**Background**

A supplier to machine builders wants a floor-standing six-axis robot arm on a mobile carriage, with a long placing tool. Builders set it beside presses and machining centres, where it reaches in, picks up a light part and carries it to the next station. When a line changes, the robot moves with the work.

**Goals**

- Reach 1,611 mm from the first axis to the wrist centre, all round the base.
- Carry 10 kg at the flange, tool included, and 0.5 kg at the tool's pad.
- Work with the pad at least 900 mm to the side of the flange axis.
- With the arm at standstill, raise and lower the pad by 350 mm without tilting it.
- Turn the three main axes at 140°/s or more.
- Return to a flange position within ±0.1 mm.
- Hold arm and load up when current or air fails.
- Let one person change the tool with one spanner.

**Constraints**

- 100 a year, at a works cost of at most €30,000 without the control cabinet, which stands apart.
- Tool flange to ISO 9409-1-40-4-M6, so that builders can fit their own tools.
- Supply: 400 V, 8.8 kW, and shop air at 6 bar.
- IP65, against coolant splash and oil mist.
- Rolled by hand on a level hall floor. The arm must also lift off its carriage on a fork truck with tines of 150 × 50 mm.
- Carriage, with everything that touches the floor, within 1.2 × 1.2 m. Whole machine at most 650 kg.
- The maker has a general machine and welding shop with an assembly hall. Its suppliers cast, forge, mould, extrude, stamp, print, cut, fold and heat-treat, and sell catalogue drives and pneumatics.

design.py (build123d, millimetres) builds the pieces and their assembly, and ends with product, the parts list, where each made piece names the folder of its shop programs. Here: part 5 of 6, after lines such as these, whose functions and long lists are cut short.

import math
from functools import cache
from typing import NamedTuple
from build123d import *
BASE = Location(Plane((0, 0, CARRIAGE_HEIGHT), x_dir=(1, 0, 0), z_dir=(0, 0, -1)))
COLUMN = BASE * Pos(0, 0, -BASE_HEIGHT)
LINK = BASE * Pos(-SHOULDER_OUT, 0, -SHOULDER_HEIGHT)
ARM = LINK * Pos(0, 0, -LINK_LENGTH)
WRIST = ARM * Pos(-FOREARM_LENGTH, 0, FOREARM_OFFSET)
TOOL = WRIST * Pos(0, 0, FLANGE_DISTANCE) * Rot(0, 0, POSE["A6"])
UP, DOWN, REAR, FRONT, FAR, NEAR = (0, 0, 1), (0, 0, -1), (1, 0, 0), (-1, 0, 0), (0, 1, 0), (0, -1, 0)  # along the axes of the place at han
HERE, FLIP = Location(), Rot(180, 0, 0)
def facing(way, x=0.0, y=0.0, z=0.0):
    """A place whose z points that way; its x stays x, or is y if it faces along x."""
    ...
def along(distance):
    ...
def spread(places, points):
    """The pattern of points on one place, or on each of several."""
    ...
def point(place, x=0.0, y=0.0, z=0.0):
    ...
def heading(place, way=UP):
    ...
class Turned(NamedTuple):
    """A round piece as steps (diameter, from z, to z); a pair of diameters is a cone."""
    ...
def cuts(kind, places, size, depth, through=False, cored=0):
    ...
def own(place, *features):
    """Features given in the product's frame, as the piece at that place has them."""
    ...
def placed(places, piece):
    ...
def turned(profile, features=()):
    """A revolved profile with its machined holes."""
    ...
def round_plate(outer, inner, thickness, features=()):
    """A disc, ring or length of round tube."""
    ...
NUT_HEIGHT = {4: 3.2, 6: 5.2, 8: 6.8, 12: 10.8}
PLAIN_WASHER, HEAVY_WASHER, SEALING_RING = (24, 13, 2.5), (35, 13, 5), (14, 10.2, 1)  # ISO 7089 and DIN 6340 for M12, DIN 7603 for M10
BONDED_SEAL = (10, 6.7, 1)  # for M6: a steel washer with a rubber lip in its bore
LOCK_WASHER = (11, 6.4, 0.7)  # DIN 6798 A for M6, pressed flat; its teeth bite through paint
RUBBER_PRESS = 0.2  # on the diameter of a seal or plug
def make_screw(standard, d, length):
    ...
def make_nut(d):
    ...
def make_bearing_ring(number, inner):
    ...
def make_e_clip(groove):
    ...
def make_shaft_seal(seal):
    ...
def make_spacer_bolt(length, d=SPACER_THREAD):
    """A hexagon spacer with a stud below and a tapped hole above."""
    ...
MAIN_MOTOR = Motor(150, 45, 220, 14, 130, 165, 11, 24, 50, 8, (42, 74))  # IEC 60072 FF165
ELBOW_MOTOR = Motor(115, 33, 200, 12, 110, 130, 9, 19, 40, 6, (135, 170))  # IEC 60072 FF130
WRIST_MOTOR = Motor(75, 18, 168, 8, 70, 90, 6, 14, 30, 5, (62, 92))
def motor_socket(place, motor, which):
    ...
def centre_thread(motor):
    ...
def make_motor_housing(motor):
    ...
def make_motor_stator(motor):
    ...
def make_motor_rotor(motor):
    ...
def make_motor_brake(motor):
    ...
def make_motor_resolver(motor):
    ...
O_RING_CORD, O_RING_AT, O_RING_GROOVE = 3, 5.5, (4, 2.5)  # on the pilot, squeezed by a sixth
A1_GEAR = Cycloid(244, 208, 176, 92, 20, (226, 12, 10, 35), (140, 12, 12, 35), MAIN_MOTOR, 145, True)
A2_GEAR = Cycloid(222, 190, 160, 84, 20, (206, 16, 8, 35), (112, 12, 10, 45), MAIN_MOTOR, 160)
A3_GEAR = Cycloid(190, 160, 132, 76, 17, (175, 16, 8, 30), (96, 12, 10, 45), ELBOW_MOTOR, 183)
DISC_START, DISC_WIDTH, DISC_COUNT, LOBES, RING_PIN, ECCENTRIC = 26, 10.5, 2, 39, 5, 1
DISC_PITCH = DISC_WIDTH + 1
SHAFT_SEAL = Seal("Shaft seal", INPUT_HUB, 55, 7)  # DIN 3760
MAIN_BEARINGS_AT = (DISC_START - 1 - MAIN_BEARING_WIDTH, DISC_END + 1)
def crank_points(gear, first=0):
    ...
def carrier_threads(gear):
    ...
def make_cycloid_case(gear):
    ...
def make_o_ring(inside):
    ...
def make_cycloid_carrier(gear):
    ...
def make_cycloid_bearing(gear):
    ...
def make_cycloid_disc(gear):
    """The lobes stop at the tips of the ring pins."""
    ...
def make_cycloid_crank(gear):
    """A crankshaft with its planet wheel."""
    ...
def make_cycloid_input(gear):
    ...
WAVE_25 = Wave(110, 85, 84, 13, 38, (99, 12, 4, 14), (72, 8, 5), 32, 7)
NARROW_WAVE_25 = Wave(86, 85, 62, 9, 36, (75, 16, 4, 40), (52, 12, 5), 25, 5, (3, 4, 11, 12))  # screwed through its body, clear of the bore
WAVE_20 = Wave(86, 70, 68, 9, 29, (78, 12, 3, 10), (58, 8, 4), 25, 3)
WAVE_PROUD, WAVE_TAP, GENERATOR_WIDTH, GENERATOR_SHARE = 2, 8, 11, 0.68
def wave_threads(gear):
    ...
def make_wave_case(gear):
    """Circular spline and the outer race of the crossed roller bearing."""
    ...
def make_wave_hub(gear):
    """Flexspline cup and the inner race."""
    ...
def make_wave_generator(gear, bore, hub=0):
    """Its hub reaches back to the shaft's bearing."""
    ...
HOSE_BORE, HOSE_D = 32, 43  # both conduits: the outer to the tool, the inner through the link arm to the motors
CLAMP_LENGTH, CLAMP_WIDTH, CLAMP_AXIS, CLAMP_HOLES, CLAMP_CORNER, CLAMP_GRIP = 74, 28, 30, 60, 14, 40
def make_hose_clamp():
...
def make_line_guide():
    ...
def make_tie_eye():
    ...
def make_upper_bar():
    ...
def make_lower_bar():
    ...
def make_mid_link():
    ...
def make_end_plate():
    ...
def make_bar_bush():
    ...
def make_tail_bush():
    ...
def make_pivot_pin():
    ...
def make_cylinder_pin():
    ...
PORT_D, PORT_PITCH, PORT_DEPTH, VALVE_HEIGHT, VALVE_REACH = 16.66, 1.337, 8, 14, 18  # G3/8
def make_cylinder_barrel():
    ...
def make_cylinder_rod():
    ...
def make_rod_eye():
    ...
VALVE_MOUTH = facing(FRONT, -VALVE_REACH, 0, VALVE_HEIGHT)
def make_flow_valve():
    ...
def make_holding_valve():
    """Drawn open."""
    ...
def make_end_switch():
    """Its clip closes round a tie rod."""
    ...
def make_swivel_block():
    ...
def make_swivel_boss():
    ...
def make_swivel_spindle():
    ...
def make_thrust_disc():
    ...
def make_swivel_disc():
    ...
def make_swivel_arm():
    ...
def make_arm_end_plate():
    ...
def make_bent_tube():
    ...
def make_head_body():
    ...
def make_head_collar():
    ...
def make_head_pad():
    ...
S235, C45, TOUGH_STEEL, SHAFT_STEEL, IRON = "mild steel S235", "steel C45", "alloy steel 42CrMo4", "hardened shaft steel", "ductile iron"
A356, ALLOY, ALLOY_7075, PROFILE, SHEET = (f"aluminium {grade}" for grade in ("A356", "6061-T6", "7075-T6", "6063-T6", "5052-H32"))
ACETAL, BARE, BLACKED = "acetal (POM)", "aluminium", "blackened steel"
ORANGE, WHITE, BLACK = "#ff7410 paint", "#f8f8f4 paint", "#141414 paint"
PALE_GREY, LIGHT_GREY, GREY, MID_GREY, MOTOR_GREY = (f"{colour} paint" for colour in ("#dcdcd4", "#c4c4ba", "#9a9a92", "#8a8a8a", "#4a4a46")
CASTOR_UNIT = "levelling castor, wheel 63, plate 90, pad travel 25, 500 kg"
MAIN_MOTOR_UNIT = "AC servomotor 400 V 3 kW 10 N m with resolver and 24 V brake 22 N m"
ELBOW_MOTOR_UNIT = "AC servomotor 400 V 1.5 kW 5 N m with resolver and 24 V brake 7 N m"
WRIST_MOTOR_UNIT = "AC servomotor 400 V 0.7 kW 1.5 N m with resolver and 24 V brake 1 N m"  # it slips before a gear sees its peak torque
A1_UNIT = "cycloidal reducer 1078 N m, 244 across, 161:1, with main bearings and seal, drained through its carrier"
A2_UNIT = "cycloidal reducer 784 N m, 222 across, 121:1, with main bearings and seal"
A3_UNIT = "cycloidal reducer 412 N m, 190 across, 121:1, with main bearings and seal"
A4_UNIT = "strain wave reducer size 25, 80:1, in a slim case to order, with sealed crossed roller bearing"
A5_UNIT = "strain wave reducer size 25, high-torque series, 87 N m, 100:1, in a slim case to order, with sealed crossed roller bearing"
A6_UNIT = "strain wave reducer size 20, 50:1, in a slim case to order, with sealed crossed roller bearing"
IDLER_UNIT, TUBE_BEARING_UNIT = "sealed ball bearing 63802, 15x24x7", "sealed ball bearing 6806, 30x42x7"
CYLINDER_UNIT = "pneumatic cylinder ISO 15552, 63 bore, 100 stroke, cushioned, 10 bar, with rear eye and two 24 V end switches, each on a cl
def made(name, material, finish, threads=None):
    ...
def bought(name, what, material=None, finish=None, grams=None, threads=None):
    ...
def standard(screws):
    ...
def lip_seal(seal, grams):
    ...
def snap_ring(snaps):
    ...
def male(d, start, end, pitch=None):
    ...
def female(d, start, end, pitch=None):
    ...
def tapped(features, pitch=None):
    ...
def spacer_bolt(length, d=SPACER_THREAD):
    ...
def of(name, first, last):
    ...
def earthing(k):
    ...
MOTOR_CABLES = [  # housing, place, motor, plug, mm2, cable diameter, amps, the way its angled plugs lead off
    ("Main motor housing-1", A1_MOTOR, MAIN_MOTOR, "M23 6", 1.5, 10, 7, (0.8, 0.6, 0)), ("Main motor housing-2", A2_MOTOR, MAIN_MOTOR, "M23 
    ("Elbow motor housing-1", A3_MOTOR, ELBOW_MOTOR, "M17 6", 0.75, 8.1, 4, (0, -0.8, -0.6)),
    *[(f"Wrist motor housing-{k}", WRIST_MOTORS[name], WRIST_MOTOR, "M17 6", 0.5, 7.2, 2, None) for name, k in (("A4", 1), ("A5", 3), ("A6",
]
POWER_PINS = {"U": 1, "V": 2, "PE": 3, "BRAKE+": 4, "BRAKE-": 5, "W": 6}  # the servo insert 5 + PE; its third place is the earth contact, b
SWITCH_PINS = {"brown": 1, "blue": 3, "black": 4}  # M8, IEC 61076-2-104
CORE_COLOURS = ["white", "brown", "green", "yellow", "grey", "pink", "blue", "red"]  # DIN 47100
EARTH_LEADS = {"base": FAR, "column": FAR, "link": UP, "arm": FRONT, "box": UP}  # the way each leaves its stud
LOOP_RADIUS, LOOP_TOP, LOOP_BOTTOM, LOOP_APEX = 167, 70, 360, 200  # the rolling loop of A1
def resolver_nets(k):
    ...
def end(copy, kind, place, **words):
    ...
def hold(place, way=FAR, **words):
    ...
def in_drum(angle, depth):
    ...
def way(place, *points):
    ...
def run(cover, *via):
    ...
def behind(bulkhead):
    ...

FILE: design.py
def socket_lead(name, k, reference, nets):
    ends = {"socket": end(f"Panel socket-{k}", "solder", behind(DATA_SOCKETS[k - 1]), pitch=3), "board": {"board": "Resolver board-1", "ref": reference}}
    wires = [[net, f"socket.{pin}", f"board.{pin}", f"AWG24 {colour}", 0.3] for pin, (net, colour) in enumerate(zip(nets, CORE_COLOURS), 1)]
    return {"name": name, "after": "Socket nut-1", "ends": ends, "runs": [["socket", 150, "board"]], "wires": wires}


def cable_ends():
    ends = {"inlet": end("Junction box-1", "heavy-duty 41", INLET * along(-INLET_GLAND[1]) * FLIP, drawn="Motor inlet-1", amps=16),  # 41 is the earth contact, with two screws
            **{f"{name} earth": {"on": earthing(k)[0], "by": "ring M6", "at": point(place, z=EARTH_SEAT), "out": heading(BASE, out), "row": heading(place)}
               for k, (place, (name, out)) in enumerate(zip(EARTH_POINTS, EARTH_LEADS.items()), 1)},
            "signals": end("Panel socket-3", "solder", behind(SIGNAL_SOCKET), pitch=2)}
    cables = []
    for k, (housing, place, size, plug, section, d, amps, leads_off) in enumerate(MOTOR_CABLES, 1):
        angled = {"exit": heading(BASE, leads_off), "row": list(Vector(heading(BASE, leads_off)).cross(Vector(heading(place, REAR))))} if leads_off else {}
        ends |= {f"power {k}": end(housing, plug, motor_socket(place, size, 0), keyed="by its length and label", **angled),
                 f"resolver {k}": end(housing, "M17 9", motor_socket(place, size, 1), keyed="by its length and label", **angled),
                 f"board {k}": {"board": "Resolver board-1", "ref": f"J{k}", "keyed": "by its label", "fitted_in_place": True}}
        cores = {"U": ("black", amps), "V": ("brown", amps), "W": ("grey", amps), "PE": ("green-yellow", 0), "BRAKE+": ("red", 1), "BRAKE-": ("blue", 1)}
        cables += [{"kind": f"6x{section} screened robot cable 600 V", "d": d, "from": "inlet", "to": f"power {k}",
                    "cores": [[net if net == "PE" else f"A{k} {net}", str(6 * k - 6 + pin), str(POWER_PINS[net]), *cores[net]] for pin, net in enumerate(cores, 1)]},
                   {"kind": "8x0.14 screened robot cable, twisted pairs", "d": RESOLVER_CABLE, "from": f"board {k}", "to": f"resolver {k}",
                    "cores": [[net, str(pin), str(pin), colour, 0.05] for pin, (net, colour) in enumerate(zip(resolver_nets(k), [*CORE_COLOURS, "screen"]), 1)]}]
    for k, leads_off, row in ((1, FRONT, UP), (2, DOWN, FRONT)):
        ends |= {f"air {k}": end(f"Air inlet-{k}", "fitting", behind(AIR_INLETS[k - 1])), f"valve {k}": end("Holding valve-1", "fitting", HOLDING_VALVE * VALVE_INLETS[k - 1]),
                 f"switch {k}": end(f"End switch-{k}", "M8 3", END_SWITCHES[k - 1] * SWITCH_SOCKET, keyed="by its length and label",
                                    exit=heading(CYLINDER, leads_off), row=heading(CYLINDER, row))}
        cores = [[net, str(3 * k - 3 + pin), str(SWITCH_PINS[colour]), colour, 0.05] for pin, (net, colour) in enumerate((("TOOL 24V", "brown"), ("TOOL 0V", "blue"), (f"END{k}", "black")), 1)]
        cables += [{"kind": f"PU hose {AIR_HOSE}x{AIR_BORE}", "d": AIR_HOSE, "from": f"air {k}", "to": f"valve {k}"},
                   {"kind": "3x0.14 robot cable", "d": 3, "from": "signals", "to": f"switch {k}", "cores": cores}]
    ends["coils"] = end("Holding valve-1", "M8 3", HOLDING_VALVE * VALVE_SOCKET, keyed="by its length and label", exit=heading(HOLDING_VALVE, DOWN))
    cables.append({"kind": "2x0.14 robot cable", "d": 3, "from": "signals", "to": "coils",
                   "cores": [[net, pin, str(SWITCH_PINS[colour]), colour, 0.25] for net, pin, colour in (("HOLD+", "7", "black"), ("HOLD-", "8", "blue"))]})
    return ends, cables


def cylinder_hose(name, k, length):
    ends = {"valve": end("Holding valve-1", "fitting", HOLDING_VALVE * VALVE_OUTLETS[k - 1]), "port": end(f"Flow valve-{k}", "fitting", FLOW_VALVES[k - 1] * VALVE_MOUTH)}
    return {"name": name, "after": "Holding valve screw-1", "ends": ends, "runs": [["valve", length, "port"]],
            "cables": [{"kind": f"PU hose {AIR_HOSE}x{AIR_BORE}", "d": AIR_HOSE, "from": "valve", "to": "port"}]}

def cable_set():
    ends, cables = cable_ends()
    holds = {
        **{f"outer {k}": hold(place * along(CLAMP_AXIS), by=f"Hose clamp-{k}") for k, place in enumerate(HOSE_CLAMPS[:-1], 1)},
        **{f"inner {k}": hold(place * along(CLAMP_AXIS), by=f"Hose clamp-{len(HOSE_CLAMPS) + k}") for k, place in enumerate(CABLE_CLAMPS, 1)},
        **{f"base {k}": hold(in_drum(angle, LOOP_TOP), tie=f"Tie post-{k}") for k, angle in enumerate(POST_ANGLES, 1)},
        **{f"column {k}": hold(in_drum(angle, LOOP_BOTTOM), tie=f"Short tie post-{k}") for k, angle in enumerate(POST_ANGLES[1:], 1)},
        **{f"tray {k}": hold(place * Pos(0, 16, 25), REAR, tie=f"Short tie post-{k + 2}") for k, place in enumerate(TRAY_TIE_POSTS.places, 1)},
        **{f"gland {k}": hold(place * along(7), UP, by=f"Cable gland-{k}") for k, place in enumerate(GLANDS, 1)},
        "resolvers": hold(BASE * Pos(245, -40, -209)), "tool lines": hold(BASE * Pos(255, 55, -160), NEAR), "window": hold(BASE * Pos(215, 10, -82), (-1, 0.7, 0.5)),
        "far side": hold(in_drum(52, LOOP_BOTTOM)), "near side": hold(COLUMN * Pos(174, 22, 28), (0, -1, -0.6)),
        "A1": hold(COLUMN * Pos(90, 205, -72), (-1, 0.4, 0)),
        "tongue": hold(COLUMN * Pos(-FORK_CLAMP_POINTS[1][0], 225, -41), FRONT, tie="Fork plate-2"),  # through the spare holes
        "A2": hold(COLUMN * Pos(-135, 190, -105), (-0.7, -0.5, -0.5)),
        "tunnel": hold(ARM * Pos(-128, 92, -60), (0.5, 1, -0.2)), "motors": hold(ARM * Pos(150, 190, -65), (1, 0.3, 0.8)),
        "bracket": hold(WRIST * Pos(STRAP_X - 1.5 * BRACKET_SHEET, 144, -65), (1, 0.5, 0.45), tie="Wrist hose bracket-1"),
        "spindle": hold(TOOL * Pos(FOOT_EYE_X, 0, FOOT_Z - TIE_EYE_D - 5.5), tie="Tie eye-4"),
        "post": hold(TOOL * Pos(-54, 0, TIE_EYES_Z[0]), UP, tie="Tie eye-1"), "cylinder": hold(TOOL * Pos(-45, 0, 165), UP),
    }
    loop = [point(in_drum(LOOP_APEX + beyond, depth)) for beyond, depth in ((-45, LOOP_TOP), (0, LOOP_TOP), (35, 110), (50, 215), (35, 320), (0, LOOP_BOTTOM), (-45, LOOP_BOTTOM))]
    runs = [
        # From the boxes through the rolling loop of A1 to the column
        *[[f"board {k}", 170, f"gland {gland}", 100, "resolvers"] for k, gland in enumerate((3, 2, 1, 6, 5, 4), 1)],
        ["signals", 85, "tool lines"], ["air 1", 75, "tool lines"], ["air 2", 70, "tool lines"],
        run("ties", "resolvers", 150, "window"), run("ties", "inlet", 205, "window"), run("ties", "tool lines", 105, "window"),
        ["window", 230, "base earth"], ["inlet", 100, "box earth"], ["A1", 135, "column earth"], ["inner 2", 130, point(LINK, 28, -204, -50), "link earth"], ["tray 1", 135, "arm earth"],
        run("braid", "window", 126, "base 1", 101, "base 2", 101, "base 3", 1060, *loop, "column 2", 101, "column 1", 58, "far side", 145, "near side"),
        run("braid", "far side", 270, *way(COLUMN, (150, 90, 0), (150, 150, -62)), "A1", 133, "tongue", 139, "A2"),
        ["A1", 104, "power 1"], ["A1", 120, "resolver 1"], ["A2", 170, "power 2"], ["A2", 155, "resolver 2"],
        # The inner conduit takes the cables of A3 to A6 through the link arm.
        run(f"conduit {HOSE_BORE}", "near side", 308, *way(COLUMN, (160, -60, -25), (115, -140, -62)), "inner 1", 468, *way(LINK, (130, -190, 200), (20, -200, 100), (0, -200, 0)), "inner 2",
            1076, *way(ARM, (0, -215, 300), (0, -222, 130), (-20, -240, 20), (-50, -240, -55), (-115, -190, -80), (-155, -120, -72)), "inner 3", 59, "tunnel"),
        ["tunnel", 110, "power 3"], ["tunnel", 150, "resolver 3"], run("braid", "tunnel", 119, "tray 1", 137, "tray 2", 78, "motors"),
        *[["motors", length + more, f"{plug} {k}"] for k, length in ((4, 240), (5, 118), (6, 165)) for plug, more in (("power", 0), ("resolver", 20))],
        # The outer conduit takes air and signals along the link arm and round the retractor to the wrist.
        run(f"conduit {HOSE_BORE}", "near side", 470, *way(COLUMN, (180, -30, -30), (195, -110, -85), (170, -230, -85)), "outer 1", 548, *way(LINK, (130, -315, 175), (20, -312, 70), (0, -310, -60)), "outer 2",
            314, "outer 3", 718, *way(ARM, (-10, -317, 20), (-95, -290, -85), (-215, -170, -75)), "outer 4", 308, *way(ARM, (-235, 140, -75), (-225, 200, -125), (-180, 232, -162)), "outer 5",
            1700, *way(ARM, (178, 240, -170), (263, 205, -170), (298, 120, -170), (263, 35, -170), (178, 0, -170), (-140, 0, -170), (-240, 0, -170), (-520, 60, -160)), "outer 6"),
        # The service loop of A5 and A6, and the lines on the tool
        run("grey braid", "outer 6", 130, point(WRIST, -195, 125, -95), "bracket", 765, *way(WRIST, (-120, 235, -50), (-135, 345, 50), (-105, 230, 160), (-55, 40, 172)), "spindle",
            135, *way(TOOL, (-35, -45, 66), (-54, -30, 85)), "post", 54, "cylinder"),
        ["cylinder", 135, "valve 1"], ["cylinder", 120, "valve 2"], ["cylinder", 180, point(TOOL, -20, 70, 205), "coils"],
        ["cylinder", 170, point(TOOL, 0, 52, 205), "switch 1"], ["cylinder", 265, *way(TOOL, (0, 52, 195), (70, 66, 220)), "switch 2"],
    ]
    rings = [f"{name} earth.1" for name in EARTH_LEADS]
    return {"name": "Cable set", "after": "Draw nut-1", "ends": ends, "holds": holds, "runs": runs, "cables": cables,
            "wires": [["PE", *lead, "2.5 mm2 green-yellow"] for lead in (("inlet.41", rings[0]), ("inlet.41", rings[4]), *zip(rings, rings[1:4]))]}


# ================================================================ Assembly
if __name__ == "__main__":
    assembly = Compound(children=[
        CARRIAGE * along(PLATE) * make_deck(),  # Deck
        *placed(SIDE_RAILS, make_side_rail()),  # Side rail
        *placed(END_RAILS, make_end_rail()),  # End rail
        *placed([p * FLIP for p in BRACKET_SCREWS.places], make_crush_tube()),  # Crush tube
        *placed(CROSS_RAILS, make_cross_rail()),  # Cross rail
        *placed(CORNER_PLATES, make_corner_plate()),  # Corner plate
        CARRIAGE * make_mounting_plate(),  # Mounting plate
        *placed(BOX_WALLS, make_box_wall()),  # Box wall
        *placed(APRONS, make_apron()),  # Apron
        *APRON_SCREWS.fitted(),  # Apron screw
        *placed([p * facing(REAR) for p in BRACKETS], make_bracket_leg()),  # Bracket leg
        *placed(BRACKETS, make_bracket_head()),  # Bracket head
        *placed([p * facing(NEAR, y=GUSSET / 2) for p in BRACKETS], make_bracket_gusset()),  # Bracket gusset
        *BRACKET_SCREWS.fitted(),  # Bracket bolt
        *placed(BRACKET_WASHERS, round_plate(*PLAIN_WASHER)),  # Bracket washer
        *placed([p * FLIP for p in BRACKET_WASHERS], make_nut(12)),  # Bracket nut
        *EARTH_STUDS.fitted(),  # Earth stud
        *placed([p * along(z - STUD_PROUD) for z in (0, NUT_HEIGHT[8]) for p in EARTH_STUDS.places], make_nut(8)),  # Stud nut
        *placed(CASTORS, make_castor_frame()),  # Castor frame
        *placed(CASTOR_PADS, make_castor_spindle()),  # Castor spindle
        *placed(CASTOR_PADS, make_castor_pad()),  # Castor pad
        *placed([p * WHEEL for p in CASTORS], make_castor_wheel()),  # Castor wheel
        *CASTOR_SCREWS.fitted(),  # Castor screw
        BASE * make_base(),  # Base
        *FOOT_SCREWS.fitted(),  # Foot bolt
        FOOT_PINS[0] * along(-FOOT_PIN_PROUD) * round_plate(FOOT_PIN, 0, 2 * FOOT_PIN),  # Foot pin
        FOOT_PINS[1] * along(-FOOT_PIN_PROUD) * make_diamond_pin(),  # Diamond pin
        SERVICE_COVER * make_service_cover(),  # Service cover
        *SERVICE_SCREWS.fitted(),  # Service cover screw
        STOP_ROD * make_stop_rod(),  # Stop rod
        *STOP_ROD_SCREWS.fitted(),  # Stop rod screw
        COLUMN * Pos(*STOP_ROD_AT) * make_stop_slider(),  # Stop slider
        *placed([STOP_ROD * side * along(-STOP_GAP) for side in (HERE, FLIP)], round_plate(*STOP_SLEEVE)),  # Stop sleeve
        *placed(BASE_POSTS.places + HOOD_POSTS.places, make_spacer_bolt(POST_LENGTH)),  # Tie post
        *placed(COLUMN_POSTS.places + TRAY_TIE_POSTS.places, make_spacer_bolt(SHORT_POST_LENGTH)),  # Short tie post
        *placed(BOX_SPACERS.places, make_spacer_bolt(BOX_SPACER_LENGTH)),  # Box spacer
        *placed(BOX_KEEPERS.places, make_spacer_bolt(BOX_SPACER_LENGTH, BOX_KEEPERS.d)),  # Thin box spacer
        *BONDING_STUDS.fitted(),  # Bonding stud
        *BOX_EARTH_STUD.fitted(),  # Box earth stud
        *placed(EARTH_NUTS, make_nut(6)),  # Earth nut
        *placed(EARTH_POINTS + spread(JUNCTION_LID * along(BOX_SHEET), LID_HOLES), round_plate(*LOCK_WASHER)),  # Lock washer
        JUNCTION_BOX * make_junction_box(),  # Junction box
        *BOX_SCREWS.fitted(),  # Junction box screw
        JUNCTION_LID * make_junction_lid(),  # Junction lid
        *LID_SCREWS.fitted(),  # Lid screw
        INLET * make_motor_inlet(),  # Motor inlet
        *INLET_SCREWS.fitted(),  # Inlet screw
        *placed([p * along(-INLET_SCREWS.grip) * FLIP for p in INLET_SCREWS.places], make_nut(4)),  # Inlet nut
        RESOLVER_LID * make_resolver_lid(),  # Resolver lid
        *placed(GLANDS, make_gland()),  # Cable gland
        *placed([*spread(RESOLVER_LID * along(BOX_SHEET), GLAND_POINTS), BOX_VENT * along(-SOCKET_WALL) * FLIP], make_lock_nut(GLAND_THREAD)),  # Gland nut
        RESOLVER_LID * along(BOX_SHEET) * make_resolver_gasket(),  # Resolver gasket
        *RESOLVER_LID_SCREWS.fitted(),  # Resolver lid screw
        *placed([p * along(-RESOLVER_LID_SCREWS.grip) * FLIP for p in RESOLVER_LID_SCREWS.places], make_nut(4)),  # Resolver lid nut
        BOX_VENT * make_vent_plug(),  # Vent plug
        RESOLVER_CASE * make_resolver_box(),  # Resolver box
        *RESOLVER_BOX_SCREWS.fitted(),  # Resolver box screw
        BOARD * make_resolver_board(),  # Resolver board
        *BOARD_SCREWS.fitted(),  # Board screw
        *placed([*DATA_SOCKETS, SIGNAL_SOCKET], make_bulkhead(SOCKET_THREAD, 30, 30, 17)),  # Panel socket
        *placed(SOCKET_NUTS, make_lock_nut(SOCKET_THREAD)),  # Socket nut
        *placed(AIR_INLETS, make_bulkhead(AIR_THREAD, 19, AIR_INLET_HEIGHT, AIR_HOSE, AIR_HOSE)),  # Air inlet
        *placed([p * along(-BOX_SHEET) * FLIP for p in AIR_INLETS], make_lock_nut(AIR_THREAD)),  # Air inlet nut
        COLUMN * make_rotating_column(),  # Rotating column
        *placed(FORK_PLATES, make_fork_plate()),  # Fork plate
        *placed(FORK_POCKETS, make_fork_pocket()),  # Fork pocket
        *FORK_SCREWS.fitted(),  # Fork plate screw
        A1 * make_cycloid_case(A1_GEAR),  # A1 reducer case
        A1 * make_cycloid_carrier(A1_GEAR),  # A1 reducer carrier
        *placed([A1 * along(z) for z in MAIN_BEARINGS_AT], make_cycloid_bearing(A1_GEAR)),  # A1 main bearing
        *placed([A1 * along(DISC_START + k * DISC_PITCH) for k in range(DISC_COUNT)], make_cycloid_disc(A1_GEAR)),  # A1 cycloid disc
        *placed(spread(A1, crank_points(A1_GEAR)), make_cycloid_crank(A1_GEAR)),  # A1 crankshaft
        A1_MOTOR * FLIP * along(-A1_GEAR.motor_at) * make_cycloid_input(A1_GEAR),  # A1 input gear
        A1 * along(A1_GEAR.seat + O_RING_AT) * make_o_ring(A1_GEAR.o_ring),  # A1 O-ring
        A1 * along(-FACE_RING_DEPTH / 2) * make_o_ring(FACE_RING),  # Carrier O-ring
        *LEVEL_PLUG.fitted(),  # Level plug
        *A1_CASE_SCREWS.fitted(),  # A1 case screw
        *A1_CARRIER_SCREWS.fitted(),  # A1 carrier screw
        A2 * make_cycloid_case(A2_GEAR),  # A2 reducer case
        A2 * make_cycloid_carrier(A2_GEAR),  # A2 reducer carrier
        *placed([A2 * along(z) for z in MAIN_BEARINGS_AT], make_cycloid_bearing(A2_GEAR)),  # A2 main bearing
        *placed([A2 * along(DISC_START + k * DISC_PITCH) for k in range(DISC_COUNT)], make_cycloid_disc(A2_GEAR)),  # A2 cycloid disc
        *placed(spread(A2, crank_points(A2_GEAR)), make_cycloid_crank(A2_GEAR)),  # A2 crankshaft
        A2_MOTOR * FLIP * along(-A2_GEAR.motor_at) * make_cycloid_input(A2_GEAR),  # A2 input gear
        A2 * along(A2_GEAR.seat + O_RING_AT) * make_o_ring(A2_GEAR.o_ring),  # A2 O-ring
        *A2_CASE_SCREWS.fitted(),  # A2 case screw
        *A2_CARRIER_SCREWS.fitted(),  # A2 carrier screw
        A3 * make_cycloid_case(A3_GEAR),  # A3 reducer case
        A3 * make_cycloid_carrier(A3_GEAR),  # A3 reducer carrier
        *placed([A3 * along(z) for z in MAIN_BEARINGS_AT], make_cycloid_bearing(A3_GEAR)),  # A3 main bearing
        *placed([A3 * along(DISC_START + k * DISC_PITCH) for k in range(DISC_COUNT)], make_cycloid_disc(A3_GEAR)),  # A3 cycloid disc
        *placed(spread(A3, crank_points(A3_GEAR)), make_cycloid_crank(A3_GEAR)),  # A3 crankshaft
        A3_MOTOR * FLIP * along(-A3_GEAR.motor_at) * make_cycloid_input(A3_GEAR),  # A3 input gear
        A3 * along(A3_GEAR.seat + O_RING_AT) * make_o_ring(A3_GEAR.o_ring),  # A3 O-ring
        *A3_CASE_SCREWS.fitted(),  # A3 case screw
        *A3_CARRIER_SCREWS.fitted(),  # A3 carrier screw
        *placed(SHAFT_SEALS, make_shaft_seal(SHAFT_SEAL)),  # Shaft seal
        *placed(INPUT_SEALS, round_plate(*BONDED_SEAL)),  # Seal washer
        *INPUT_SCREWS.fitted(),  # Input gear screw
        *placed(OIL_PORTS, round_plate(*SEALING_RING)),  # Sealing ring
        *OIL_PLUGS.fitted(),  # Oil plug
        *placed([A1_MOTOR, A2_MOTOR], make_motor_housing(MAIN_MOTOR)),  # Main motor housing
        *placed([A1_MOTOR, A2_MOTOR], make_motor_stator(MAIN_MOTOR)),  # Main motor stator
        *placed([A1_MOTOR, A2_MOTOR], make_motor_rotor(MAIN_MOTOR)),  # Main motor rotor
        *placed([A1_MOTOR, A2_MOTOR], make_motor_brake(MAIN_MOTOR)),  # Main motor brake
        *placed([A1_MOTOR, A2_MOTOR], make_motor_resolver(MAIN_MOTOR)),  # Main motor resolver
        A3_MOTOR * make_motor_housing(ELBOW_MOTOR),  # Elbow motor housing
        A3_MOTOR * make_motor_stator(ELBOW_MOTOR),  # Elbow motor stator
        A3_MOTOR * make_motor_rotor(ELBOW_MOTOR),  # Elbow motor rotor
        A3_MOTOR * make_motor_brake(ELBOW_MOTOR),  # Elbow motor brake
        A3_MOTOR * make_motor_resolver(ELBOW_MOTOR),  # Elbow motor resolver
        *placed(WRIST_MOTORS.values(), make_motor_housing(WRIST_MOTOR)),  # Wrist motor housing
        *placed(WRIST_MOTORS.values(), make_motor_stator(WRIST_MOTOR)),  # Wrist motor stator
        *placed(WRIST_MOTORS.values(), make_motor_rotor(WRIST_MOTOR)),  # Wrist motor rotor
        *placed(WRIST_MOTORS.values(), make_motor_brake(WRIST_MOTOR)),  # Wrist motor brake
        *placed(WRIST_MOTORS.values(), make_motor_resolver(WRIST_MOTOR)),  # Wrist motor resolver
        *placed(BUFFER_SEATS, make_stop_buffer()),  # Stop buffer
        LINK * make_link_arm(),  # Link arm
        HUB_COVERS[0] * make_shoulder_cover(),  # Shoulder cover
        HUB_COVERS[1] * make_elbow_cover(),  # Elbow cover
        *HUB_COVER_SCREWS.fitted(),  # Hub cover screw
        *placed(CORE_CAPS, make_core_cap()),  # Core cap
        LINK * Pos(0, HOSE_SLEEVE_Y) * make_hose_sleeve(),  # Hose sleeve
        ARM * make_arm_housing(),  # Arm housing
        *BLANKING_PLUGS.fitted(),  # Blanking plug
        *ELBOW_OIL_PLUGS.fitted(),  # Elbow oil plug
        *MAIN_MOTOR_SCREWS.fitted(),  # Main motor screw
        *A3_MOTOR_SCREWS.fitted(),  # Elbow motor screw
        *WRIST_MOTOR_SCREWS.fitted(),  # Wrist motor screw
        BELT_COVER * make_belt_cover(),  # Belt cover
        *BELT_COVER_SCREWS.fitted(),  # Belt cover screw
        *placed(MOTOR_PULLEYS, make_motor_pulley()),  # Motor pulley
        SHAFT_PULLEYS[0] * make_a4_pulley(),  # A4 pulley
        SHAFT_PULLEYS[1] * make_a5_pulley(),  # A5 pulley
        *placed(ARM_BELTS, make_belt(ARM_TEETH, MOTOR_PITCH)),  # Arm belt
        COUPLING * make_coupling(),  # Coupling
        WRIST_AXIS * make_a4_drive_tube(),  # A4 drive tube
        WRIST_AXIS * make_a5_drive_tube(),  # A5 drive tube
        WRIST_AXIS * make_a6_drive_shaft(),  # A6 drive shaft
        APEX * make_gear_hub(),  # Gear hub
        *HUB_SCREW.fitted(),  # Hub set screw
        APEX * make_gear_spacer(),  # Gear spacer

        *A4_SNAPS.fitted(),  # A4 tube snap ring
        *A5_SNAPS.fitted(),  # A5 tube snap ring
        *A6_SNAP.fitted(),  # A6 shaft snap ring
        *MOUNT_SNAP.fitted(),  # Mount snap ring
        *NECK_SNAP.fitted(),  # Neck snap ring
        APEX * along(DRIVER_SEAT - 1 - INNER_SEAL.width) * make_shaft_seal(INNER_SEAL),  # Inner shaft seal
        WRIST_AXIS * along(NECK_SHOULDER + BEARING_SHOULDER) * make_shaft_seal(MIDDLE_SEAL),  # Middle shaft seal
        WRIST_AXIS * along(MOUNT_SHOULDER + BEARING_SHOULDER) * make_shaft_seal(MOUNT_SEAL),  # Mount seal
        A6_PINION * along(SWING_R - LARGE_SEAL.width) * make_shaft_seal(LARGE_SEAL),  # Large shaft seal
        *placed(CARTRIDGE_SEALS, make_shaft_seal(CARTRIDGE_SEAL)),  # Cartridge seal
        *WRIST_OIL_PLUGS.fitted(),  # Wrist oil plug
        *placed([WRIST_AXIS * along(z) for z in OUTER_CUPS_AT], make_needle_cup(*OUTER_CUP)),  # Outer needle bearing
        *placed([WRIST_AXIS * along(z) for z in INNER_CUPS_AT], make_needle_cup(*INNER_CUP)),  # Inner needle bearing
        *placed(SMALL_BEARINGS, make_bearing_ring("6800", True)),  # Small bearing inner ring
        *placed(SMALL_BEARINGS, make_bearing_ring("6800", False)),  # Small bearing outer ring
        *placed(TUBE_BEARINGS, make_bearing_ring("6806", True)),  # Tube bearing inner ring
        *placed(TUBE_BEARINGS, make_bearing_ring("6806", False)),  # Tube bearing outer ring
        SWING_BEARING * make_bearing_ring("6805", True),  # Large bearing inner ring
        SWING_BEARING * make_bearing_ring("6805", False),  # Large bearing outer ring
        NECK_BEARING * make_bearing_ring("6804", True),  # Neck bearing inner ring
        NECK_BEARING * make_bearing_ring("6804", False),  # Neck bearing outer ring
        WRIST_AXIS * make_wrist_mount(),  # Wrist mount
        *MOUNT_SCREWS.fitted(),  # Wrist mount screw
        GAUGE_FINGER * make_gauge_finger(),  # Gauge finger
        *GAUGE_SCREWS.fitted(),  # Gauge screw
        *GAUGE_PLUG.fitted(),  # Gauge plug
        A6_GAUGE_BLOCK * make_gauge_block(),  # Gauge block
        *GAUGE_BLOCK_SCREWS.fitted(),  # Gauge block screw
        A4 * make_wave_case(WAVE_25),  # A4 circular spline
        A4 * make_wave_hub(WAVE_25),  # A4 flexspline
        A4 * make_wave_generator(WAVE_25, OUTER_TUBE[0], MOUNT_SEAT - A4_GENERATOR_FACE - GENERATOR_WIDTH),  # A4 wave generator
        *A4_CASE_SCREWS.fitted(),  # A4 case screw
        A5 * make_wave_case(NARROW_WAVE_25),  # A5 circular spline
        A5 * make_wave_hub(NARROW_WAVE_25),  # A5 flexspline
        A5_INPUT * along(A5_SEAT) * FLIP * make_wave_generator(NARROW_WAVE_25, STUB),  # A5 wave generator
        *A5_CASE_SCREWS.fitted(),  # A5 case screw
        A6 * make_wave_case(WAVE_20),  # A6 circular spline
        A6 * make_wave_hub(WAVE_20),  # A6 flexspline
        A6 * make_wave_generator(WAVE_20, STUB, FLANGE_START - WAVE_20.length - CUP_TOP),  # A6 wave generator
        *placed(END_WASHERS, round_plate(*END_WASHER)),  # Generator washer
        *GENERATOR_SCREWS.fitted(),  # Generator screw
        *A6_CASE_SCREWS.fitted(),  # A6 case screw
        WRIST_AXIS * make_wrist_neck(),  # Wrist neck
        *NECK_SCREWS.fitted(),  # Neck screw
        WRIST * make_wrist_fork(),  # Wrist fork
        *WRIST_FORK_SCREWS.fitted(),  # Wrist fork screw
        *placed(CARTRIDGES, make_bearing_cartridge()),  # Bearing cartridge
        *CARTRIDGE_SCREWS.fitted(),  # Cartridge screw
        A5_CROSS * make_short_cross_shaft(),  # Short cross shaft
        A5_INPUT * make_a5_input_shaft(),  # A5 input shaft
        *placed(CARTRIDGES[2:], make_long_cross_shaft()),  # Long cross shaft
        WRIST * make_a6_input_shaft(),  # A6 input shaft
        APEX * make_mitre_gear(LARGE_MITRE, LARGE_MITRE_BACK, HUB_COLLAR[0], HUB_SEAT),  # A5 driving mitre gear
        A5_CROSS * make_mitre_gear(LARGE_MITRE, LARGE_MITRE_BACK, 18, STUB),  # A5 driven mitre gear
        *placed([APEX, A6_CROSS, A6_PINION, WRIST], make_mitre_gear(SMALL_MITRE, SMALL_MITRE_BACK, 15, STUB)),  # A6 mitre gear
        *placed(WRIST_PULLEYS, make_wrist_pulley()),  # Wrist pulley
        *placed(SET_SCREWS, make_screw("ISO4026", *SET_SCREW)),  # Set screw
        *placed(WRIST_BELTS, make_belt(WRIST_TEETH, CROSS_AXIS)),  # Wrist belt
        *placed(ECCENTRICS, make_idler_eccentric()),  # Idler eccentric
        *placed(IDLERS, make_bearing_ring("63802", True)),  # Idler bearing inner ring
        *placed(IDLERS, make_bearing_ring("63802", False)),  # Idler bearing outer ring
        *IDLER_SCREWS.fitted(),  # Idler screw
        *A5_HUB_SCREWS.fitted(),  # A5 hub screw
        A5_STOP * make_a5_stop_pin(),  # A5 stop pin
        *placed(A5_BUFFERS, round_plate(A5_GROOVE + RUBBER_PRESS, 0, A5_STOP_DEPTH - 1)),  # A5 buffer
        *placed(WRIST_COVERS, make_wrist_cover()),  # Wrist cover
        *COVER_SCREWS.fitted(),  # Wrist cover screw
        WRIST * make_swing_head(),  # Swing head
        WRIST * make_a6_housing(),  # A6 housing
        NOSE * make_swing_nose(),  # Swing nose
        *SWING_SCREWS.fitted(),  # Swing head screw
        NOSE * along(NOSE_END) * make_nose_cap(),  # Nose cap
        *NOSE_SCREWS.fitted(),  # Nose cap screw
        SWING_CAP * make_gear_cap(),  # Gear cap
        WRIST * make_flange(),  # Flange
        *FLANGE_SCREWS.fitted(),  # Flange screw
        *placed(spread(TRAY * along(TRAY_SHEET), TRAY_POST_POINTS), make_tray_post()),  # Tray post
        TRAY * make_retractor_tray(),  # Retractor tray
        *TRAY_SCREWS.fitted(),  # Tray screw
        TRAY * facing(DOWN, *TUNNEL_AT, TRAY_SHEET + TUNNEL_SIZE[2]) * Rot(0, 0, 90) * make_cable_tunnel(),  # Cable tunnel
        END_BLOCK_AT * make_end_block(),  # End block
        *BLOCK_SCREWS.fitted(),  # End block screw
        END_BLOCK_AT * make_hose_outlet(),  # Hose outlet
        *OUTLET_SCREW.fitted(),  # Outlet screw
        *placed(GUIDE_RODS, make_guide_rod()),  # Guide rod
        SPRING * make_spring_mandrel(),  # Spring mandrel
        ROD_SUPPORT_AT * make_rod_support(),  # Rod support
        SPRING * make_retractor_spring(),  # Retractor spring
        SLIDER * make_spring_slider(),  # Spring slider
        HOOD * make_retractor_hood(),  # Retractor hood
        *HOOD_SCREWS.fitted(),  # Hood screw
        WRIST_BRACKET * make_wrist_hose_bracket(),  # Wrist hose bracket
        *WRIST_BRACKET_SCREWS.fitted(),  # Wrist bracket screw with thread lock
        FLANGE_BRACKET * make_flange_hose_bracket(),  # Flange hose bracket
        *FLANGE_BRACKET_SCREWS.fitted(),  # Flange bracket screw
        *placed([p * along(-CLAMP_SPACER) for p in RAISED_CLAMPS], make_clamp_spacer()),  # Clamp spacer
        *placed(HOSE_CLAMPS + CABLE_CLAMPS, make_hose_clamp()),  # Hose clamp
        *CLAMP_SCREWS.fitted(),  # Clamp screw
        *LONG_CLAMP_SCREWS.fitted(),  # Long clamp screw
        *SHORT_CLAMP_SCREWS.fitted(),  # Short clamp screw
        TOOL_PIN * along(-7) * round_plate(FLANGE_PIN, 0, 14),  # Tool pin
        TOOL * make_tool_adapter(),  # Tool adapter
        *TOOL_SCREWS.fitted(),  # Tool screw
        *placed([p * along(-6) for p in SPINDLE_DOWELS], round_plate(SPINDLE_PIN, 0, 16)),  # Spindle pin
        TOOL * along(ADAPTER_TOP) * make_post_disc(),  # Post disc
        TOOL * make_post_spindle(),  # Post spindle
        DRAW_BAR.places[0] * turned(Turned([(DRAW_BAR_THREAD, -DRAW_BAR_LENGTH, 0)])),  # Draw bar
        TOOL * make_draw_tube(),  # Draw tube
        TOOL * along(DRAW_TUBE_TOP) * round_plate(*PLAIN_WASHER),  # Draw washer
        TOOL * along(DRAW_TUBE_TOP + PLAIN_WASHER[2]) * make_nut(DRAW_BAR_THREAD),  # Draw nut
        TOOL * along(FOOT_Z) * make_post_foot(),  # Post foot
        TOOL * along(FOOT_Z + TOOL_PLATE) * make_post_sleeve(),  # Post sleeve
        TOOL * along(PLATFORM_Z) * make_post_platform(),  # Post platform
        *placed(UPRIGHTS, make_upright()),  # Upright
        *placed([CYLINDER_PIVOTS[0] * along(z) for z in (LUG_GAP / 2, -LUG_OUT)], make_cylinder_lug()),  # Cylinder lug
        *placed(COVER_STRIPS, make_cover_strip()),  # Cover strip
        *STRIP_SCREWS.fitted(),  # Cover strip screw
        *placed([TOOL * along(z + k * LINE_GUIDE_THICKNESS) for k in (0, 1) for z in LINE_GUIDES_Z], make_line_guide()),  # Line guide
        *placed(TIE_EYES, make_tie_eye()),  # Tie eye
        UPPER_BAR * make_upper_bar(),  # Upper bar
        LOWER_BAR * make_lower_bar(),  # Lower bar
        *placed([p * side for p in PIVOTS[::2] + PIVOTS[1::2] for side in (HERE, FLIP)], make_bar_bush()),  # Bar bush
        *placed([CYLINDER_PIVOTS[1] * side for side in (HERE, FLIP)], make_tail_bush()),  # Tail bush
        *placed(cheeks(MID_LINK), make_mid_link()),  # Mid link
        *placed(cheeks(END_LINK), make_end_plate()),  # End plate
        *placed(PIVOTS, make_pivot_pin()),  # Pivot pin
        *placed([p * along(CHEEK_OUT + SIDE_PLAY) * Rot(0, 0, -90) for p in PIVOTS], make_e_clip(8)),  # Pivot clip
        *placed(CYLINDER_PIVOTS, make_cylinder_pin()),  # Cylinder pin
        *placed([p * along(LUG_OUT + SIDE_PLAY) * Rot(0, 0, -90) for p in CYLINDER_PIVOTS], make_e_clip(12)),  # Cylinder clip
        CYLINDER * make_cylinder_barrel(),  # Cylinder barrel
        CYLINDER * make_cylinder_rod(),  # Cylinder rod
        CYLINDER * make_rod_eye(),  # Rod eye
        *placed(FLOW_VALVES, make_flow_valve()),  # Flow valve
        HOLDING_VALVE * make_holding_valve(),  # Holding valve
        *VALVE_SCREWS.fitted(),  # Holding valve screw
        *placed(END_SWITCHES, make_end_switch()),  # End switch
        SWIVEL * along(SWIVEL_SPAN[0]) * make_swivel_block(),  # Swivel block
        SWIVEL * along(SWIVEL_SPAN[1]) * make_swivel_boss(),  # Swivel boss
        SWIVEL * make_swivel_spindle(),  # Swivel spindle
        *SWIVEL_LOCKS.fitted(),  # Swivel set screw
        SWIVEL * along(SWIVEL_SEAT) * make_thrust_disc(),  # Thrust disc
        SWIVEL * along(SWIVEL_SEAT + DISC_SHEET) * make_swivel_disc(),  # Swivel disc
        SWIVEL_WASHER * round_plate(*HEAVY_WASHER),  # Swivel washer
        *SWIVEL_SCREW.fitted(),  # Swivel screw
        SWIVEL_ARM * make_swivel_arm(),  # Swivel arm
        BENT_TUBE * facing(FRONT) * make_arm_end_plate(),  # Arm end plate
        BENT_TUBE * make_bent_tube(),  # Bent tube
        TOOL_HEAD * make_head_body(),  # Head body
        TOOL_HEAD * make_head_collar(),  # Head collar
        TOOL_HEAD * make_head_pad(),  # Head pad
        *HEAD_SCREW.fitted(),  # Head screw
    ])

    pieces = dict([
        made("Deck", S235, WHITE),
        made("Side rail", S235, WHITE),
        made("End rail", S235, WHITE),
        made("Crush tube", S235, WHITE),
        made("Cross rail", S235, WHITE, tapped(CROSS_RAIL_CUTS)),
        made("Corner plate", S235, WHITE),
        made("Mounting plate", S235, WHITE),
        made("Box wall", S235, WHITE),
        made("Apron", S235, WHITE),
        standard(APRON_SCREWS),
        made("Bracket leg", S235, WHITE),
        made("Bracket head", S235, WHITE),
        made("Bracket gusset", S235, WHITE),
        standard(BRACKET_SCREWS),
        bought("Bracket washer", "ISO7089 M12"),
        bought("Bracket nut", "ISO4032 M12"),
        standard(EARTH_STUDS),
        bought("Stud nut", "ISO4032 M8"),
        bought("Castor frame", CASTOR_UNIT, "aluminium", WHITE, 1150, tapped(CASTOR_NUT)),
        bought("Castor spindle", CASTOR_UNIT, "steel", "zinc steel", 160, [male(CASTOR_THREAD, CASTOR_BODY_TOP, CASTOR_BODY_TOP - CASTOR_SPINDLE)]),
        bought("Castor pad", CASTOR_UNIT, "rubber NBR", "black rubber", 90),
        bought("Castor wheel", CASTOR_UNIT, "PA6", "black plastic", 100),
        standard(CASTOR_SCREWS),
        made("Base", IRON, GREY),
        standard(FOOT_SCREWS),
        bought("Foot pin", f"ISO2338 {FOOT_PIN}x{2 * FOOT_PIN}"),
        bought("Diamond pin", f"diamond locating pin, hardened and ground, head {FOOT_PIN}, shank {DIAMOND_SHANK} p6", "steel", "steel", 21),
        made("Service cover", SHEET, GREY),
        standard(SERVICE_SCREWS),
        made("Stop rod", TOUGH_STEEL, BLACKED),
        standard(STOP_ROD_SCREWS),
        made("Stop slider", C45, BLACKED),
        bought("Stop sleeve", "polyurethane buffer sleeve 25x44x25", "TPU", "#ff8a20 plastic", 31),

        bought("Tie post", *spacer_bolt(POST_LENGTH)),
        bought("Short tie post", *spacer_bolt(SHORT_POST_LENGTH)),
        bought("Box spacer", *spacer_bolt(BOX_SPACER_LENGTH)),
        bought("Thin box spacer", *spacer_bolt(BOX_SPACER_LENGTH, BOX_KEEPERS.d)),
        standard(BONDING_STUDS),
        standard(BOX_EARTH_STUD),
        bought("Earth nut", "ISO4032 M6"),
        bought("Lock washer", "serrated lock washer DIN 6798 A, 6.4x11x0.7", "steel", "zinc steel", 0.4),
        made("Junction box", SHEET, LIGHT_GREY),
        standard(BOX_SCREWS),
        made("Junction lid", SHEET, MID_GREY),
        standard(LID_SCREWS),
        bought("Motor inlet", "heavy-duty bulkhead connector, size 16 B, 40 poles and earth, 500 V 16 A", "aluminium", "grey paint", 260),
        standard(INLET_SCREWS),
        bought("Inlet nut", "ISO4032 M4"),
        made("Resolver lid", SHEET, LIGHT_GREY),
        bought("Cable gland", f"GLAND M{GLAND_THREAD}"),
        bought("Gland nut", "lock nut M12x1.5", "brass", "chrome", 3, [female(GLAND_THREAD, 0, 3, 1.5)]),
        made("Resolver gasket", "foam", "black rubber"),
        standard(RESOLVER_LID_SCREWS),
        bought("Resolver lid nut", "ISO4032 M4"),
        bought("Vent plug", "pressure equalising vent M12x1.5, IP68", "PA6", "#c4c4ba plastic", 3, [male(GLAND_THREAD, 0, -10, 1.5)]),
        made("Resolver box", A356, LIGHT_GREY),
        standard(RESOLVER_BOX_SCREWS),
        made("Resolver board", "FR4", "green plastic"),
        standard(BOARD_SCREWS),
        bought("Panel socket", "M17 panel socket, 8 poles, 60 V 3.6 A", "brass", "chrome", 45, [male(SOCKET_THREAD, 0, -BULKHEAD_INSIDE, 1.5)]),
        bought("Socket nut", "lock nut M20x1.5", "brass", "chrome", 5, [female(SOCKET_THREAD, 0, 3, 1.5)]),
        bought("Air inlet", "push-in bulkhead union for 6 mm hose, 10 bar", "brass", "chrome", 22, [male(AIR_THREAD, 0, -BULKHEAD_INSIDE, 1)]),
        bought("Air inlet nut", "lock nut M14x1", "brass", "chrome", 3, [female(AIR_THREAD, 0, 3, 1)]),
        made("Rotating column", A356, ORANGE),
        made("Fork plate", S235, WHITE),
        made("Fork pocket", S235, WHITE),
        standard(FORK_SCREWS),
        bought("A1 reducer case", A1_UNIT, "steel", ORANGE, 6300),
        bought("A1 reducer carrier", A1_UNIT, "steel", "steel", 6200, tapped(carrier_threads(A1_GEAR))),
        bought("A1 main bearing", A1_UNIT, "steel", "chrome", 380),
        bought("A1 cycloid disc", A1_UNIT, "steel", "blackened steel", 1300),
        bought("A1 crankshaft", A1_UNIT, "steel", "steel", 420),
        bought("A1 input gear", A1_UNIT, "steel", "blackened steel", 240),
        bought("A1 O-ring", f"ORING {A1_GEAR.o_ring:g}x{O_RING_CORD}", "rubber NBR"),
        bought("Carrier O-ring", f"ORING {FACE_RING}x{O_RING_CORD}", "rubber NBR"),
        standard(LEVEL_PLUG),
        standard(A1_CASE_SCREWS),
        standard(A1_CARRIER_SCREWS),
        bought("A2 reducer case", A2_UNIT, "steel", ORANGE, 4600),
        bought("A2 reducer carrier", A2_UNIT, "steel", "steel", 4500, tapped(carrier_threads(A2_GEAR))),
        bought("A2 main bearing", A2_UNIT, "steel", "chrome", 340),
        bought("A2 cycloid disc", A2_UNIT, "steel", "blackened steel", 1050),
        bought("A2 crankshaft", A2_UNIT, "steel", "steel", 340),
        bought("A2 input gear", A2_UNIT, "steel", "blackened steel", 400),
        bought("A2 O-ring", f"ORING {A2_GEAR.o_ring:g}x{O_RING_CORD}", "rubber NBR"),
        standard(A2_CASE_SCREWS),
        standard(A2_CARRIER_SCREWS),
        bought("A3 reducer case", A3_UNIT, "steel", ORANGE, 3300),
        bought("A3 reducer carrier", A3_UNIT, "steel", "steel", 2900, tapped(carrier_threads(A3_GEAR))),
        bought("A3 main bearing", A3_UNIT, "steel", "chrome", 280),
        bought("A3 cycloid disc", A3_UNIT, "steel", "blackened steel", 680),
        bought("A3 crankshaft", A3_UNIT, "steel", "steel", 240),
        bought("A3 input gear", A3_UNIT, "steel", "blackened steel", 680),
        bought("A3 O-ring", f"ORING {A3_GEAR.o_ring:g}x{O_RING_CORD}", "rubber NBR"),
        standard(A3_CASE_SCREWS),
        standard(A3_CARRIER_SCREWS),
        lip_seal(SHAFT_SEAL, 14),
        bought("Seal washer", "bonded seal washer for M6, 6.7x10x1, steel with an NBR lip", "steel", "zinc steel", 0.3),
        standard(INPUT_SCREWS),
        bought("Sealing ring", "sealing ring DIN 7603 A 10x14", "copper", "copper", 0.6),
        standard(OIL_PLUGS),
        bought("Main motor housing", MAIN_MOTOR_UNIT, "aluminium", MOTOR_GREY, 2300),
        bought("Main motor stator", MAIN_MOTOR_UNIT, "steel", "copper", 4000),
        bought("Main motor rotor", MAIN_MOTOR_UNIT, "steel", "steel", 2400, tapped(centre_thread(MAIN_MOTOR))),
        bought("Main motor brake", MAIN_MOTOR_UNIT, "steel", "blackened steel", 1100),
        bought("Main motor resolver", MAIN_MOTOR_UNIT, "steel", "brass", 150),
        bought("Elbow motor housing", ELBOW_MOTOR_UNIT, "aluminium", MOTOR_GREY, 1400),
        bought("Elbow motor stator", ELBOW_MOTOR_UNIT, "steel", "copper", 2300),
        bought("Elbow motor rotor", ELBOW_MOTOR_UNIT, "steel", "steel", 1400, tapped(centre_thread(ELBOW_MOTOR))),
        bought("Elbow motor brake", ELBOW_MOTOR_UNIT, "steel", "blackened steel", 650),
        bought("Elbow motor resolver", ELBOW_MOTOR_UNIT, "steel", "brass", 120),
        bought("Wrist motor housing", WRIST_MOTOR_UNIT, "aluminium", MOTOR_GREY, 650),
        bought("Wrist motor stator", WRIST_MOTOR_UNIT, "steel", "copper", 900),
        bought("Wrist motor rotor", WRIST_MOTOR_UNIT, "steel", "steel", 550, tapped(centre_thread(WRIST_MOTOR))),
        bought("Wrist motor brake", WRIST_MOTOR_UNIT, "steel", "blackened steel", 280),
        bought("Wrist motor resolver", WRIST_MOTOR_UNIT, "steel", "brass", 90),
        bought("Stop buffer", "polyurethane stop buffer 40x35 with M8 stud", "TPU", "#ff8a20 plastic", 75, [male(BUFFER_STUD[0], 0, -BUFFER_STUD[1])]),
        made("Link arm", A356, ORANGE),
        made("Shoulder cover", SHEET, ORANGE),
        made("Elbow cover", SHEET, ORANGE),
        standard(HUB_COVER_SCREWS),
        bought("Core cap", "push-in sealing cap 70", "rubber EPDM", "black rubber", 13),
        bought("Hose sleeve", "push-in protection sleeve 80x70x44", "TPU", "#c4c4ba plastic", 60),
        made("Arm housing", A356, ORANGE),
        standard(BLANKING_PLUGS),
        standard(ELBOW_OIL_PLUGS),
        standard(MAIN_MOTOR_SCREWS),
        standard(A3_MOTOR_SCREWS),
        standard(WRIST_MOTOR_SCREWS),
        made("Belt cover", SHEET, ORANGE),
        standard(BELT_COVER_SCREWS),
        made("Motor pulley", ALLOY_7075, BARE),
        made("A4 pulley", ALLOY_7075, BARE),
        made("A5 pulley", ALLOY_7075, BARE),
        bought("Arm belt", "toothed belt HTD 335-5M-9", "rubber CR", "black rubber", 12),
        bought("Coupling", "bellows coupling 10 / 14 with clamp hubs, 4.5 N m", "aluminium", BARE, 45),
        made("A4 drive tube", SHAFT_STEEL, "steel"),
        made("A5 drive tube", SHAFT_STEEL, "steel"),
        made("A6 drive shaft", SHAFT_STEEL, "steel"),
        made("Gear hub", C45, BLACKED),
        standard(HUB_SCREW),
        made("Gear spacer", C45, BLACKED),
        *map(snap_ring, (A4_SNAPS, A5_SNAPS, A6_SNAP, MOUNT_SNAP, NECK_SNAP)),
        lip_seal(INNER_SEAL, 1),
        lip_seal(MIDDLE_SEAL, 5),
        lip_seal(MOUNT_SEAL, 9),
        lip_seal(LARGE_SEAL, 6),
        lip_seal(CARTRIDGE_SEAL, 1),
        standard(WRIST_OIL_PLUGS),
        bought("Outer needle bearing", "drawn cup needle roller bearing HK 2016 2RS, 20x26x16, sealed and greased", "steel", "chrome", 18),
        bought("Inner needle bearing", "drawn cup needle roller bearing HK 1014 2RS, 10x14x14, sealed and greased", "steel", "chrome", 5),
        bought("Small bearing inner ring", "BEARING 6800"),
        bought("Small bearing outer ring", "BEARING 6800"),
        bought("Tube bearing inner ring", TUBE_BEARING_UNIT, "steel", "chrome", 8),
        bought("Tube bearing outer ring", TUBE_BEARING_UNIT, "steel", "chrome", 18),
        bought("Large bearing inner ring", "BEARING 6805"),
        bought("Large bearing outer ring", "BEARING 6805"),
        bought("Neck bearing inner ring", "BEARING 6804"),
        bought("Neck bearing outer ring", "BEARING 6804"),
        made("Wrist mount", ALLOY, ORANGE),
        standard(MOUNT_SCREWS),
        made("Gauge finger", ALLOY, ORANGE),
        standard(GAUGE_SCREWS),
        standard(GAUGE_PLUG),
        made("Gauge block", ALLOY, BARE),
        standard(GAUGE_BLOCK_SCREWS),
        bought("A4 circular spline", A4_UNIT, "steel", "steel", 800),
        bought("A4 flexspline", A4_UNIT, "steel", "chrome", 380, tapped(wave_threads(WAVE_25))),
        bought("A4 wave generator", A4_UNIT, "steel", "blackened steel", 160),
        standard(A4_CASE_SCREWS),
        bought("A5 circular spline", A5_UNIT, "steel", "steel", 690),
        bought("A5 flexspline", A5_UNIT, "steel", "chrome", 190, tapped(wave_threads(NARROW_WAVE_25))),
        bought("A5 wave generator", A5_UNIT, "steel", "blackened steel", 220),
        standard(A5_CASE_SCREWS),
        bought("A6 circular spline", A6_UNIT, "steel", ORANGE, 380),
        bought("A6 flexspline", A6_UNIT, "steel", "chrome", 190, tapped(wave_threads(WAVE_20))),
        bought("A6 wave generator", A6_UNIT, "steel", "blackened steel", 110),
        bought("Generator washer", "large washer ISO 7093, 4.3x12x1", "steel", "steel", 0.8),
        standard(GENERATOR_SCREWS),
        standard(A6_CASE_SCREWS),
        made("Wrist neck", ALLOY, BLACK),
        standard(NECK_SCREWS),
        made("Wrist fork", A356, ORANGE),
        standard(WRIST_FORK_SCREWS),
        made("Bearing cartridge", C45, BLACKED),
        standard(CARTRIDGE_SCREWS),
        made("Short cross shaft", C45, "steel"),
        made("A5 input shaft", C45, "steel"),
        made("Long cross shaft", C45, "steel"),
        made("A6 input shaft", C45, "steel"),
        bought("A5 driving mitre gear", "mitre gear m1.5, 30 teeth, bore 24 with flat, hardened", "steel", "blackened steel", 60),
        bought("A5 driven mitre gear", "mitre gear m1.5, 30 teeth, bore 8 with flat, hardened", "steel", "blackened steel", 70),
        bought("A6 mitre gear", "mitre gear m1, 22 teeth, bore 8 with flat, hardened", "steel", "blackened steel", 13),
        made("Wrist pulley", ALLOY_7075, BARE),
        bought("Set screw", "ISO4026 M4x6"),
        bought("Wrist belt", "toothed belt HTD 410-5M-9", "rubber CR", "black rubber", 15),
        made("Idler eccentric", C45, BLACKED),
        bought("Idler bearing inner ring", IDLER_UNIT, "steel", "chrome", 3),
        bought("Idler bearing outer ring", IDLER_UNIT, "steel", "chrome", 7),
        standard(IDLER_SCREWS),
        standard(A5_HUB_SCREWS),
        made("A5 stop pin", TOUGH_STEEL, BLACKED),
        bought("A5 buffer", "polyurethane buffer plug 13x9", "TPU", "#ff8a20 plastic", 1.5),
        made("Wrist cover", A356, ORANGE),
        standard(COVER_SCREWS),
        made("Swing head", A356, ORANGE),
        made("A6 housing", ALLOY, ORANGE),
        made("Swing nose", ALLOY, ORANGE),
        standard(SWING_SCREWS),
        made("Nose cap", SHEET, LIGHT_GREY),
        standard(NOSE_SCREWS),
        made("Gear cap", ALLOY, ORANGE),
        made("Flange", C45, ORANGE),
        standard(FLANGE_SCREWS),
        made("Tray post", ALLOY, ORANGE),
        made("Retractor tray", SHEET, MID_GREY),
        standard(TRAY_SCREWS),
        made("Cable tunnel", SHEET, WHITE),
        made("End block", ACETAL, "#c4c4ba plastic"),
        standard(BLOCK_SCREWS),
        made("Hose outlet", ACETAL, "black plastic"),
        standard(OUTLET_SCREW),
        made("Guide rod", SHAFT_STEEL, "steel"),
        made("Spring mandrel", ALLOY, BARE, [male(*thread) for thread in MANDREL_THREADS]),
        made("Rod support", ALLOY, BARE),
        made("Retractor spring", "spring steel", "steel"),
        made("Spring slider", ACETAL, "black plastic"),
        made("Retractor hood", SHEET, PALE_GREY),
        standard(HOOD_SCREWS),
        made("Wrist hose bracket", S235, "zinc steel"),
        standard(WRIST_BRACKET_SCREWS),
        made("Flange hose bracket", S235, "zinc steel"),
        standard(FLANGE_BRACKET_SCREWS),
        made("Clamp spacer", ALLOY, BLACK),
        bought("Hose clamp", f"hinged conduit clamp for {HOSE_D} mm hose", "PA6-GF30", "#303030 plastic", 75),
        standard(CLAMP_SCREWS),
        standard(LONG_CLAMP_SCREWS),
        standard(SHORT_CLAMP_SCREWS),
        bought("Tool pin", "ISO2338 6x14"),
        made("Tool adapter", ALLOY, WHITE),
        standard(TOOL_SCREWS),
        bought("Spindle pin", "ISO2338 4x16"),
        made("Post disc", ALLOY, BLACK),
        made("Post spindle", ALLOY, WHITE),
        standard(DRAW_BAR),
        made("Draw tube", ALLOY, BARE),
        bought("Draw washer", "ISO7089 M12"),
        bought("Draw nut", "ISO4032 M12"),
        made("Post foot", ALLOY, WHITE),
        made("Post sleeve", ALLOY, WHITE),
        made("Post platform", ALLOY, WHITE),
        made("Upright", PROFILE, WHITE),
        made("Cylinder lug", ALLOY, WHITE),
        made("Cover strip", SHEET, WHITE),
        standard(STRIP_SCREWS),
        made("Line guide", ALLOY, WHITE),
        made("Tie eye", ALLOY, WHITE),
        made("Upper bar", PROFILE, WHITE),
        made("Lower bar", PROFILE, WHITE),
        made("Bar bush", ACETAL, "black plastic"),
        made("Tail bush", ACETAL, "black plastic"),
        made("Mid link", ALLOY, WHITE),
        made("End plate", ALLOY, WHITE),
        made("Pivot pin", ALLOY_7075, BARE),
        bought("Pivot clip", "DIN6799 8"),
        made("Cylinder pin", C45, "zinc steel"),
        bought("Cylinder clip", "DIN6799 12"),
        bought("Cylinder barrel", CYLINDER_UNIT, "aluminium", WHITE, 1600, tapped(own(CYLINDER, cuts("tap", CYLINDER_PORTS, PORT_D, PORT_DEPTH + 2)), PORT_PITCH)),
        bought("Cylinder rod", CYLINDER_UNIT, "steel", "chrome", 620, [male(ROD_THREAD, ROD_SHOULDER, ROD_SHOULDER + ROD_THREAD_LENGTH)]),
        made("Rod eye", C45, "zinc steel"),
        bought("Flow valve", "one-way flow control valve G3/8 for 6 mm hose, 10 bar", "brass", "blackened steel", 45, [male(PORT_D, 0, -PORT_DEPTH, PORT_PITCH)]),
        bought("Holding valve", "twin 2/2 solenoid seat valve, direct-acting, normally closed, tight both ways, 0 to 10 bar, 24 V 2 x 3 W, for 6 mm hose, M8 socket", "aluminium", BARE, 170),
        standard(VALVE_SCREWS),
        bought("End switch", CYLINDER_UNIT, "PA6", "black plastic", 8),
        made("Swivel block", ALLOY, WHITE),
        made("Swivel boss", ALLOY_7075, BARE),
        made("Swivel spindle", ALLOY, WHITE),
        standard(SWIVEL_LOCKS),
        made("Thrust disc", ACETAL, "black plastic"),
        made("Swivel disc", ALLOY, BLACK),
        bought("Swivel washer", "tempered washer DIN 6340, 13x35x5", "steel", BLACKED, 32),
        standard(SWIVEL_SCREW),
        made("Swivel arm", PROFILE, WHITE),
        made("Arm end plate", ALLOY, WHITE),
        made("Bent tube", "aluminium 6061-T4", WHITE),
        made("Head body", ALLOY, WHITE),
        made("Head collar", ALLOY, WHITE),
        made("Head pad", ALLOY, WHITE),
        standard(HEAD_SCREW),
    ])

    bodies = {
        "base": ["Deck-1", *of("Side rail", 1, 2), *of("End rail", 1, 2), *of("Crush tube", 1, 8), *of("Cross rail", 1, 2), *of("Corner plate", 1, 4),
            "Mounting plate-1", *of("Box wall", 1, 2), *of("Apron", 1, 2), *of("Apron screw", 1, 8), *of("Bracket leg", 1, 4), *of("Bracket head", 1, 4),
            *of("Bracket gusset", 1, 4), *of("Bracket bolt", 1, 8), *of("Bracket washer", 1, 8), *of("Bracket nut", 1, 8), *of("Earth stud", 1, 3),
            *of("Stud nut", 1, 6), *of("Castor frame", 1, 4), *of("Castor spindle", 1, 4), *of("Castor pad", 1, 4), *of("Castor wheel", 1, 4), *of("Castor screw", 1, 16), "Base-1",
            *of("Foot bolt", 1, 4), *of("Tie post", 1, 3), *of("Box spacer", 1, 4), *of("Thin box spacer", 1, 2), *earthing(1), *earthing(5),
            *of("Lock washer", 6, 9), "Junction box-1", *of("Junction box screw", 1, 2), "Junction lid-1", *of("Lid screw", 1, 4),
            "Motor inlet-1", *of("Inlet screw", 1, 4), *of("Inlet nut", 1, 4), "Resolver box-1", *of("Resolver box screw", 1, 4), "Resolver board-1",
            *of("Board screw", 1, 4), *of("Panel socket", 1, 3), *of("Socket nut", 1, 3), *of("Air inlet", 1, 2), *of("Air inlet nut", 1, 2),
            "A1 reducer carrier-1", *of("A1 main bearing", 1, 2), *of("A1 cycloid disc", 1, 2), *of("A1 crankshaft", 1, 3), *of("A1 carrier screw", 1, 12),
            "Carrier O-ring-1", "Level plug-1", "Foot pin-1", "Diamond pin-1", "Service cover-1", *of("Service cover screw", 1, 4), "Stop rod-1", *of("Stop rod screw", 1, 2), *of("Stop sleeve", 1, 2),
            "Resolver lid-1", *of("Cable gland", 1, 6), *of("Gland nut", 1, 7), "Resolver gasket-1", *of("Resolver lid screw", 1, 4), *of("Resolver lid nut", 1, 4),
            "Vent plug-1"],
        "trailing stop": ["Stop slider-1"],
        "arm": [*of("Tie post", 4, 7), *of("Short tie post", 3, 4), "A3 reducer case-1", "A3 O-ring-1", *of("A3 case screw", 1, 16), "Shaft seal-3",
            "Elbow motor housing-1", "Elbow motor stator-1", "Elbow motor brake-1", "Elbow motor resolver-1", *of("Wrist motor housing", 1, 3),
            *of("Wrist motor stator", 1, 3), *of("Wrist motor brake", 1, 3), *of("Wrist motor resolver", 1, 3), *earthing(4),
            "Arm housing-1", *of("Blanking plug", 1, 4), *of("Elbow oil plug", 1, 2), *of("Elbow motor screw", 1, 4),
            *of("Wrist motor screw", 1, 12), "Belt cover-1", *of("Belt cover screw", 1, 8), *of("Arm belt", 1, 2), *of("Tube bearing outer ring", 1, 2),
            "Wrist mount-1", *of("Wrist mount screw", 1, 8), "Gauge finger-1", *of("Gauge screw", 1, 2), "A4 circular spline-1",
            *of("A4 case screw", 1, 12), *of("Tray post", 1, 4), "Retractor tray-1", *of("Tray screw", 1, 4), "Cable tunnel-1", "End block-1",
            *of("End block screw", 1, 5), "Hose outlet-1", "Outlet screw-1", *of("Guide rod", 1, 2), "Spring mandrel-1", "Rod support-1",
            "Retractor spring-1", "Retractor hood-1", *of("Hood screw", 1, 4), "Clamp spacer-2", *of("Hose clamp", 4, 5), "Hose clamp-10",
            *of("Clamp screw", 3, 4), *of("Clamp screw", 9, 10), *of("Long clamp screw", 3, 4), "Mount snap ring-1", "Mount seal-1"],
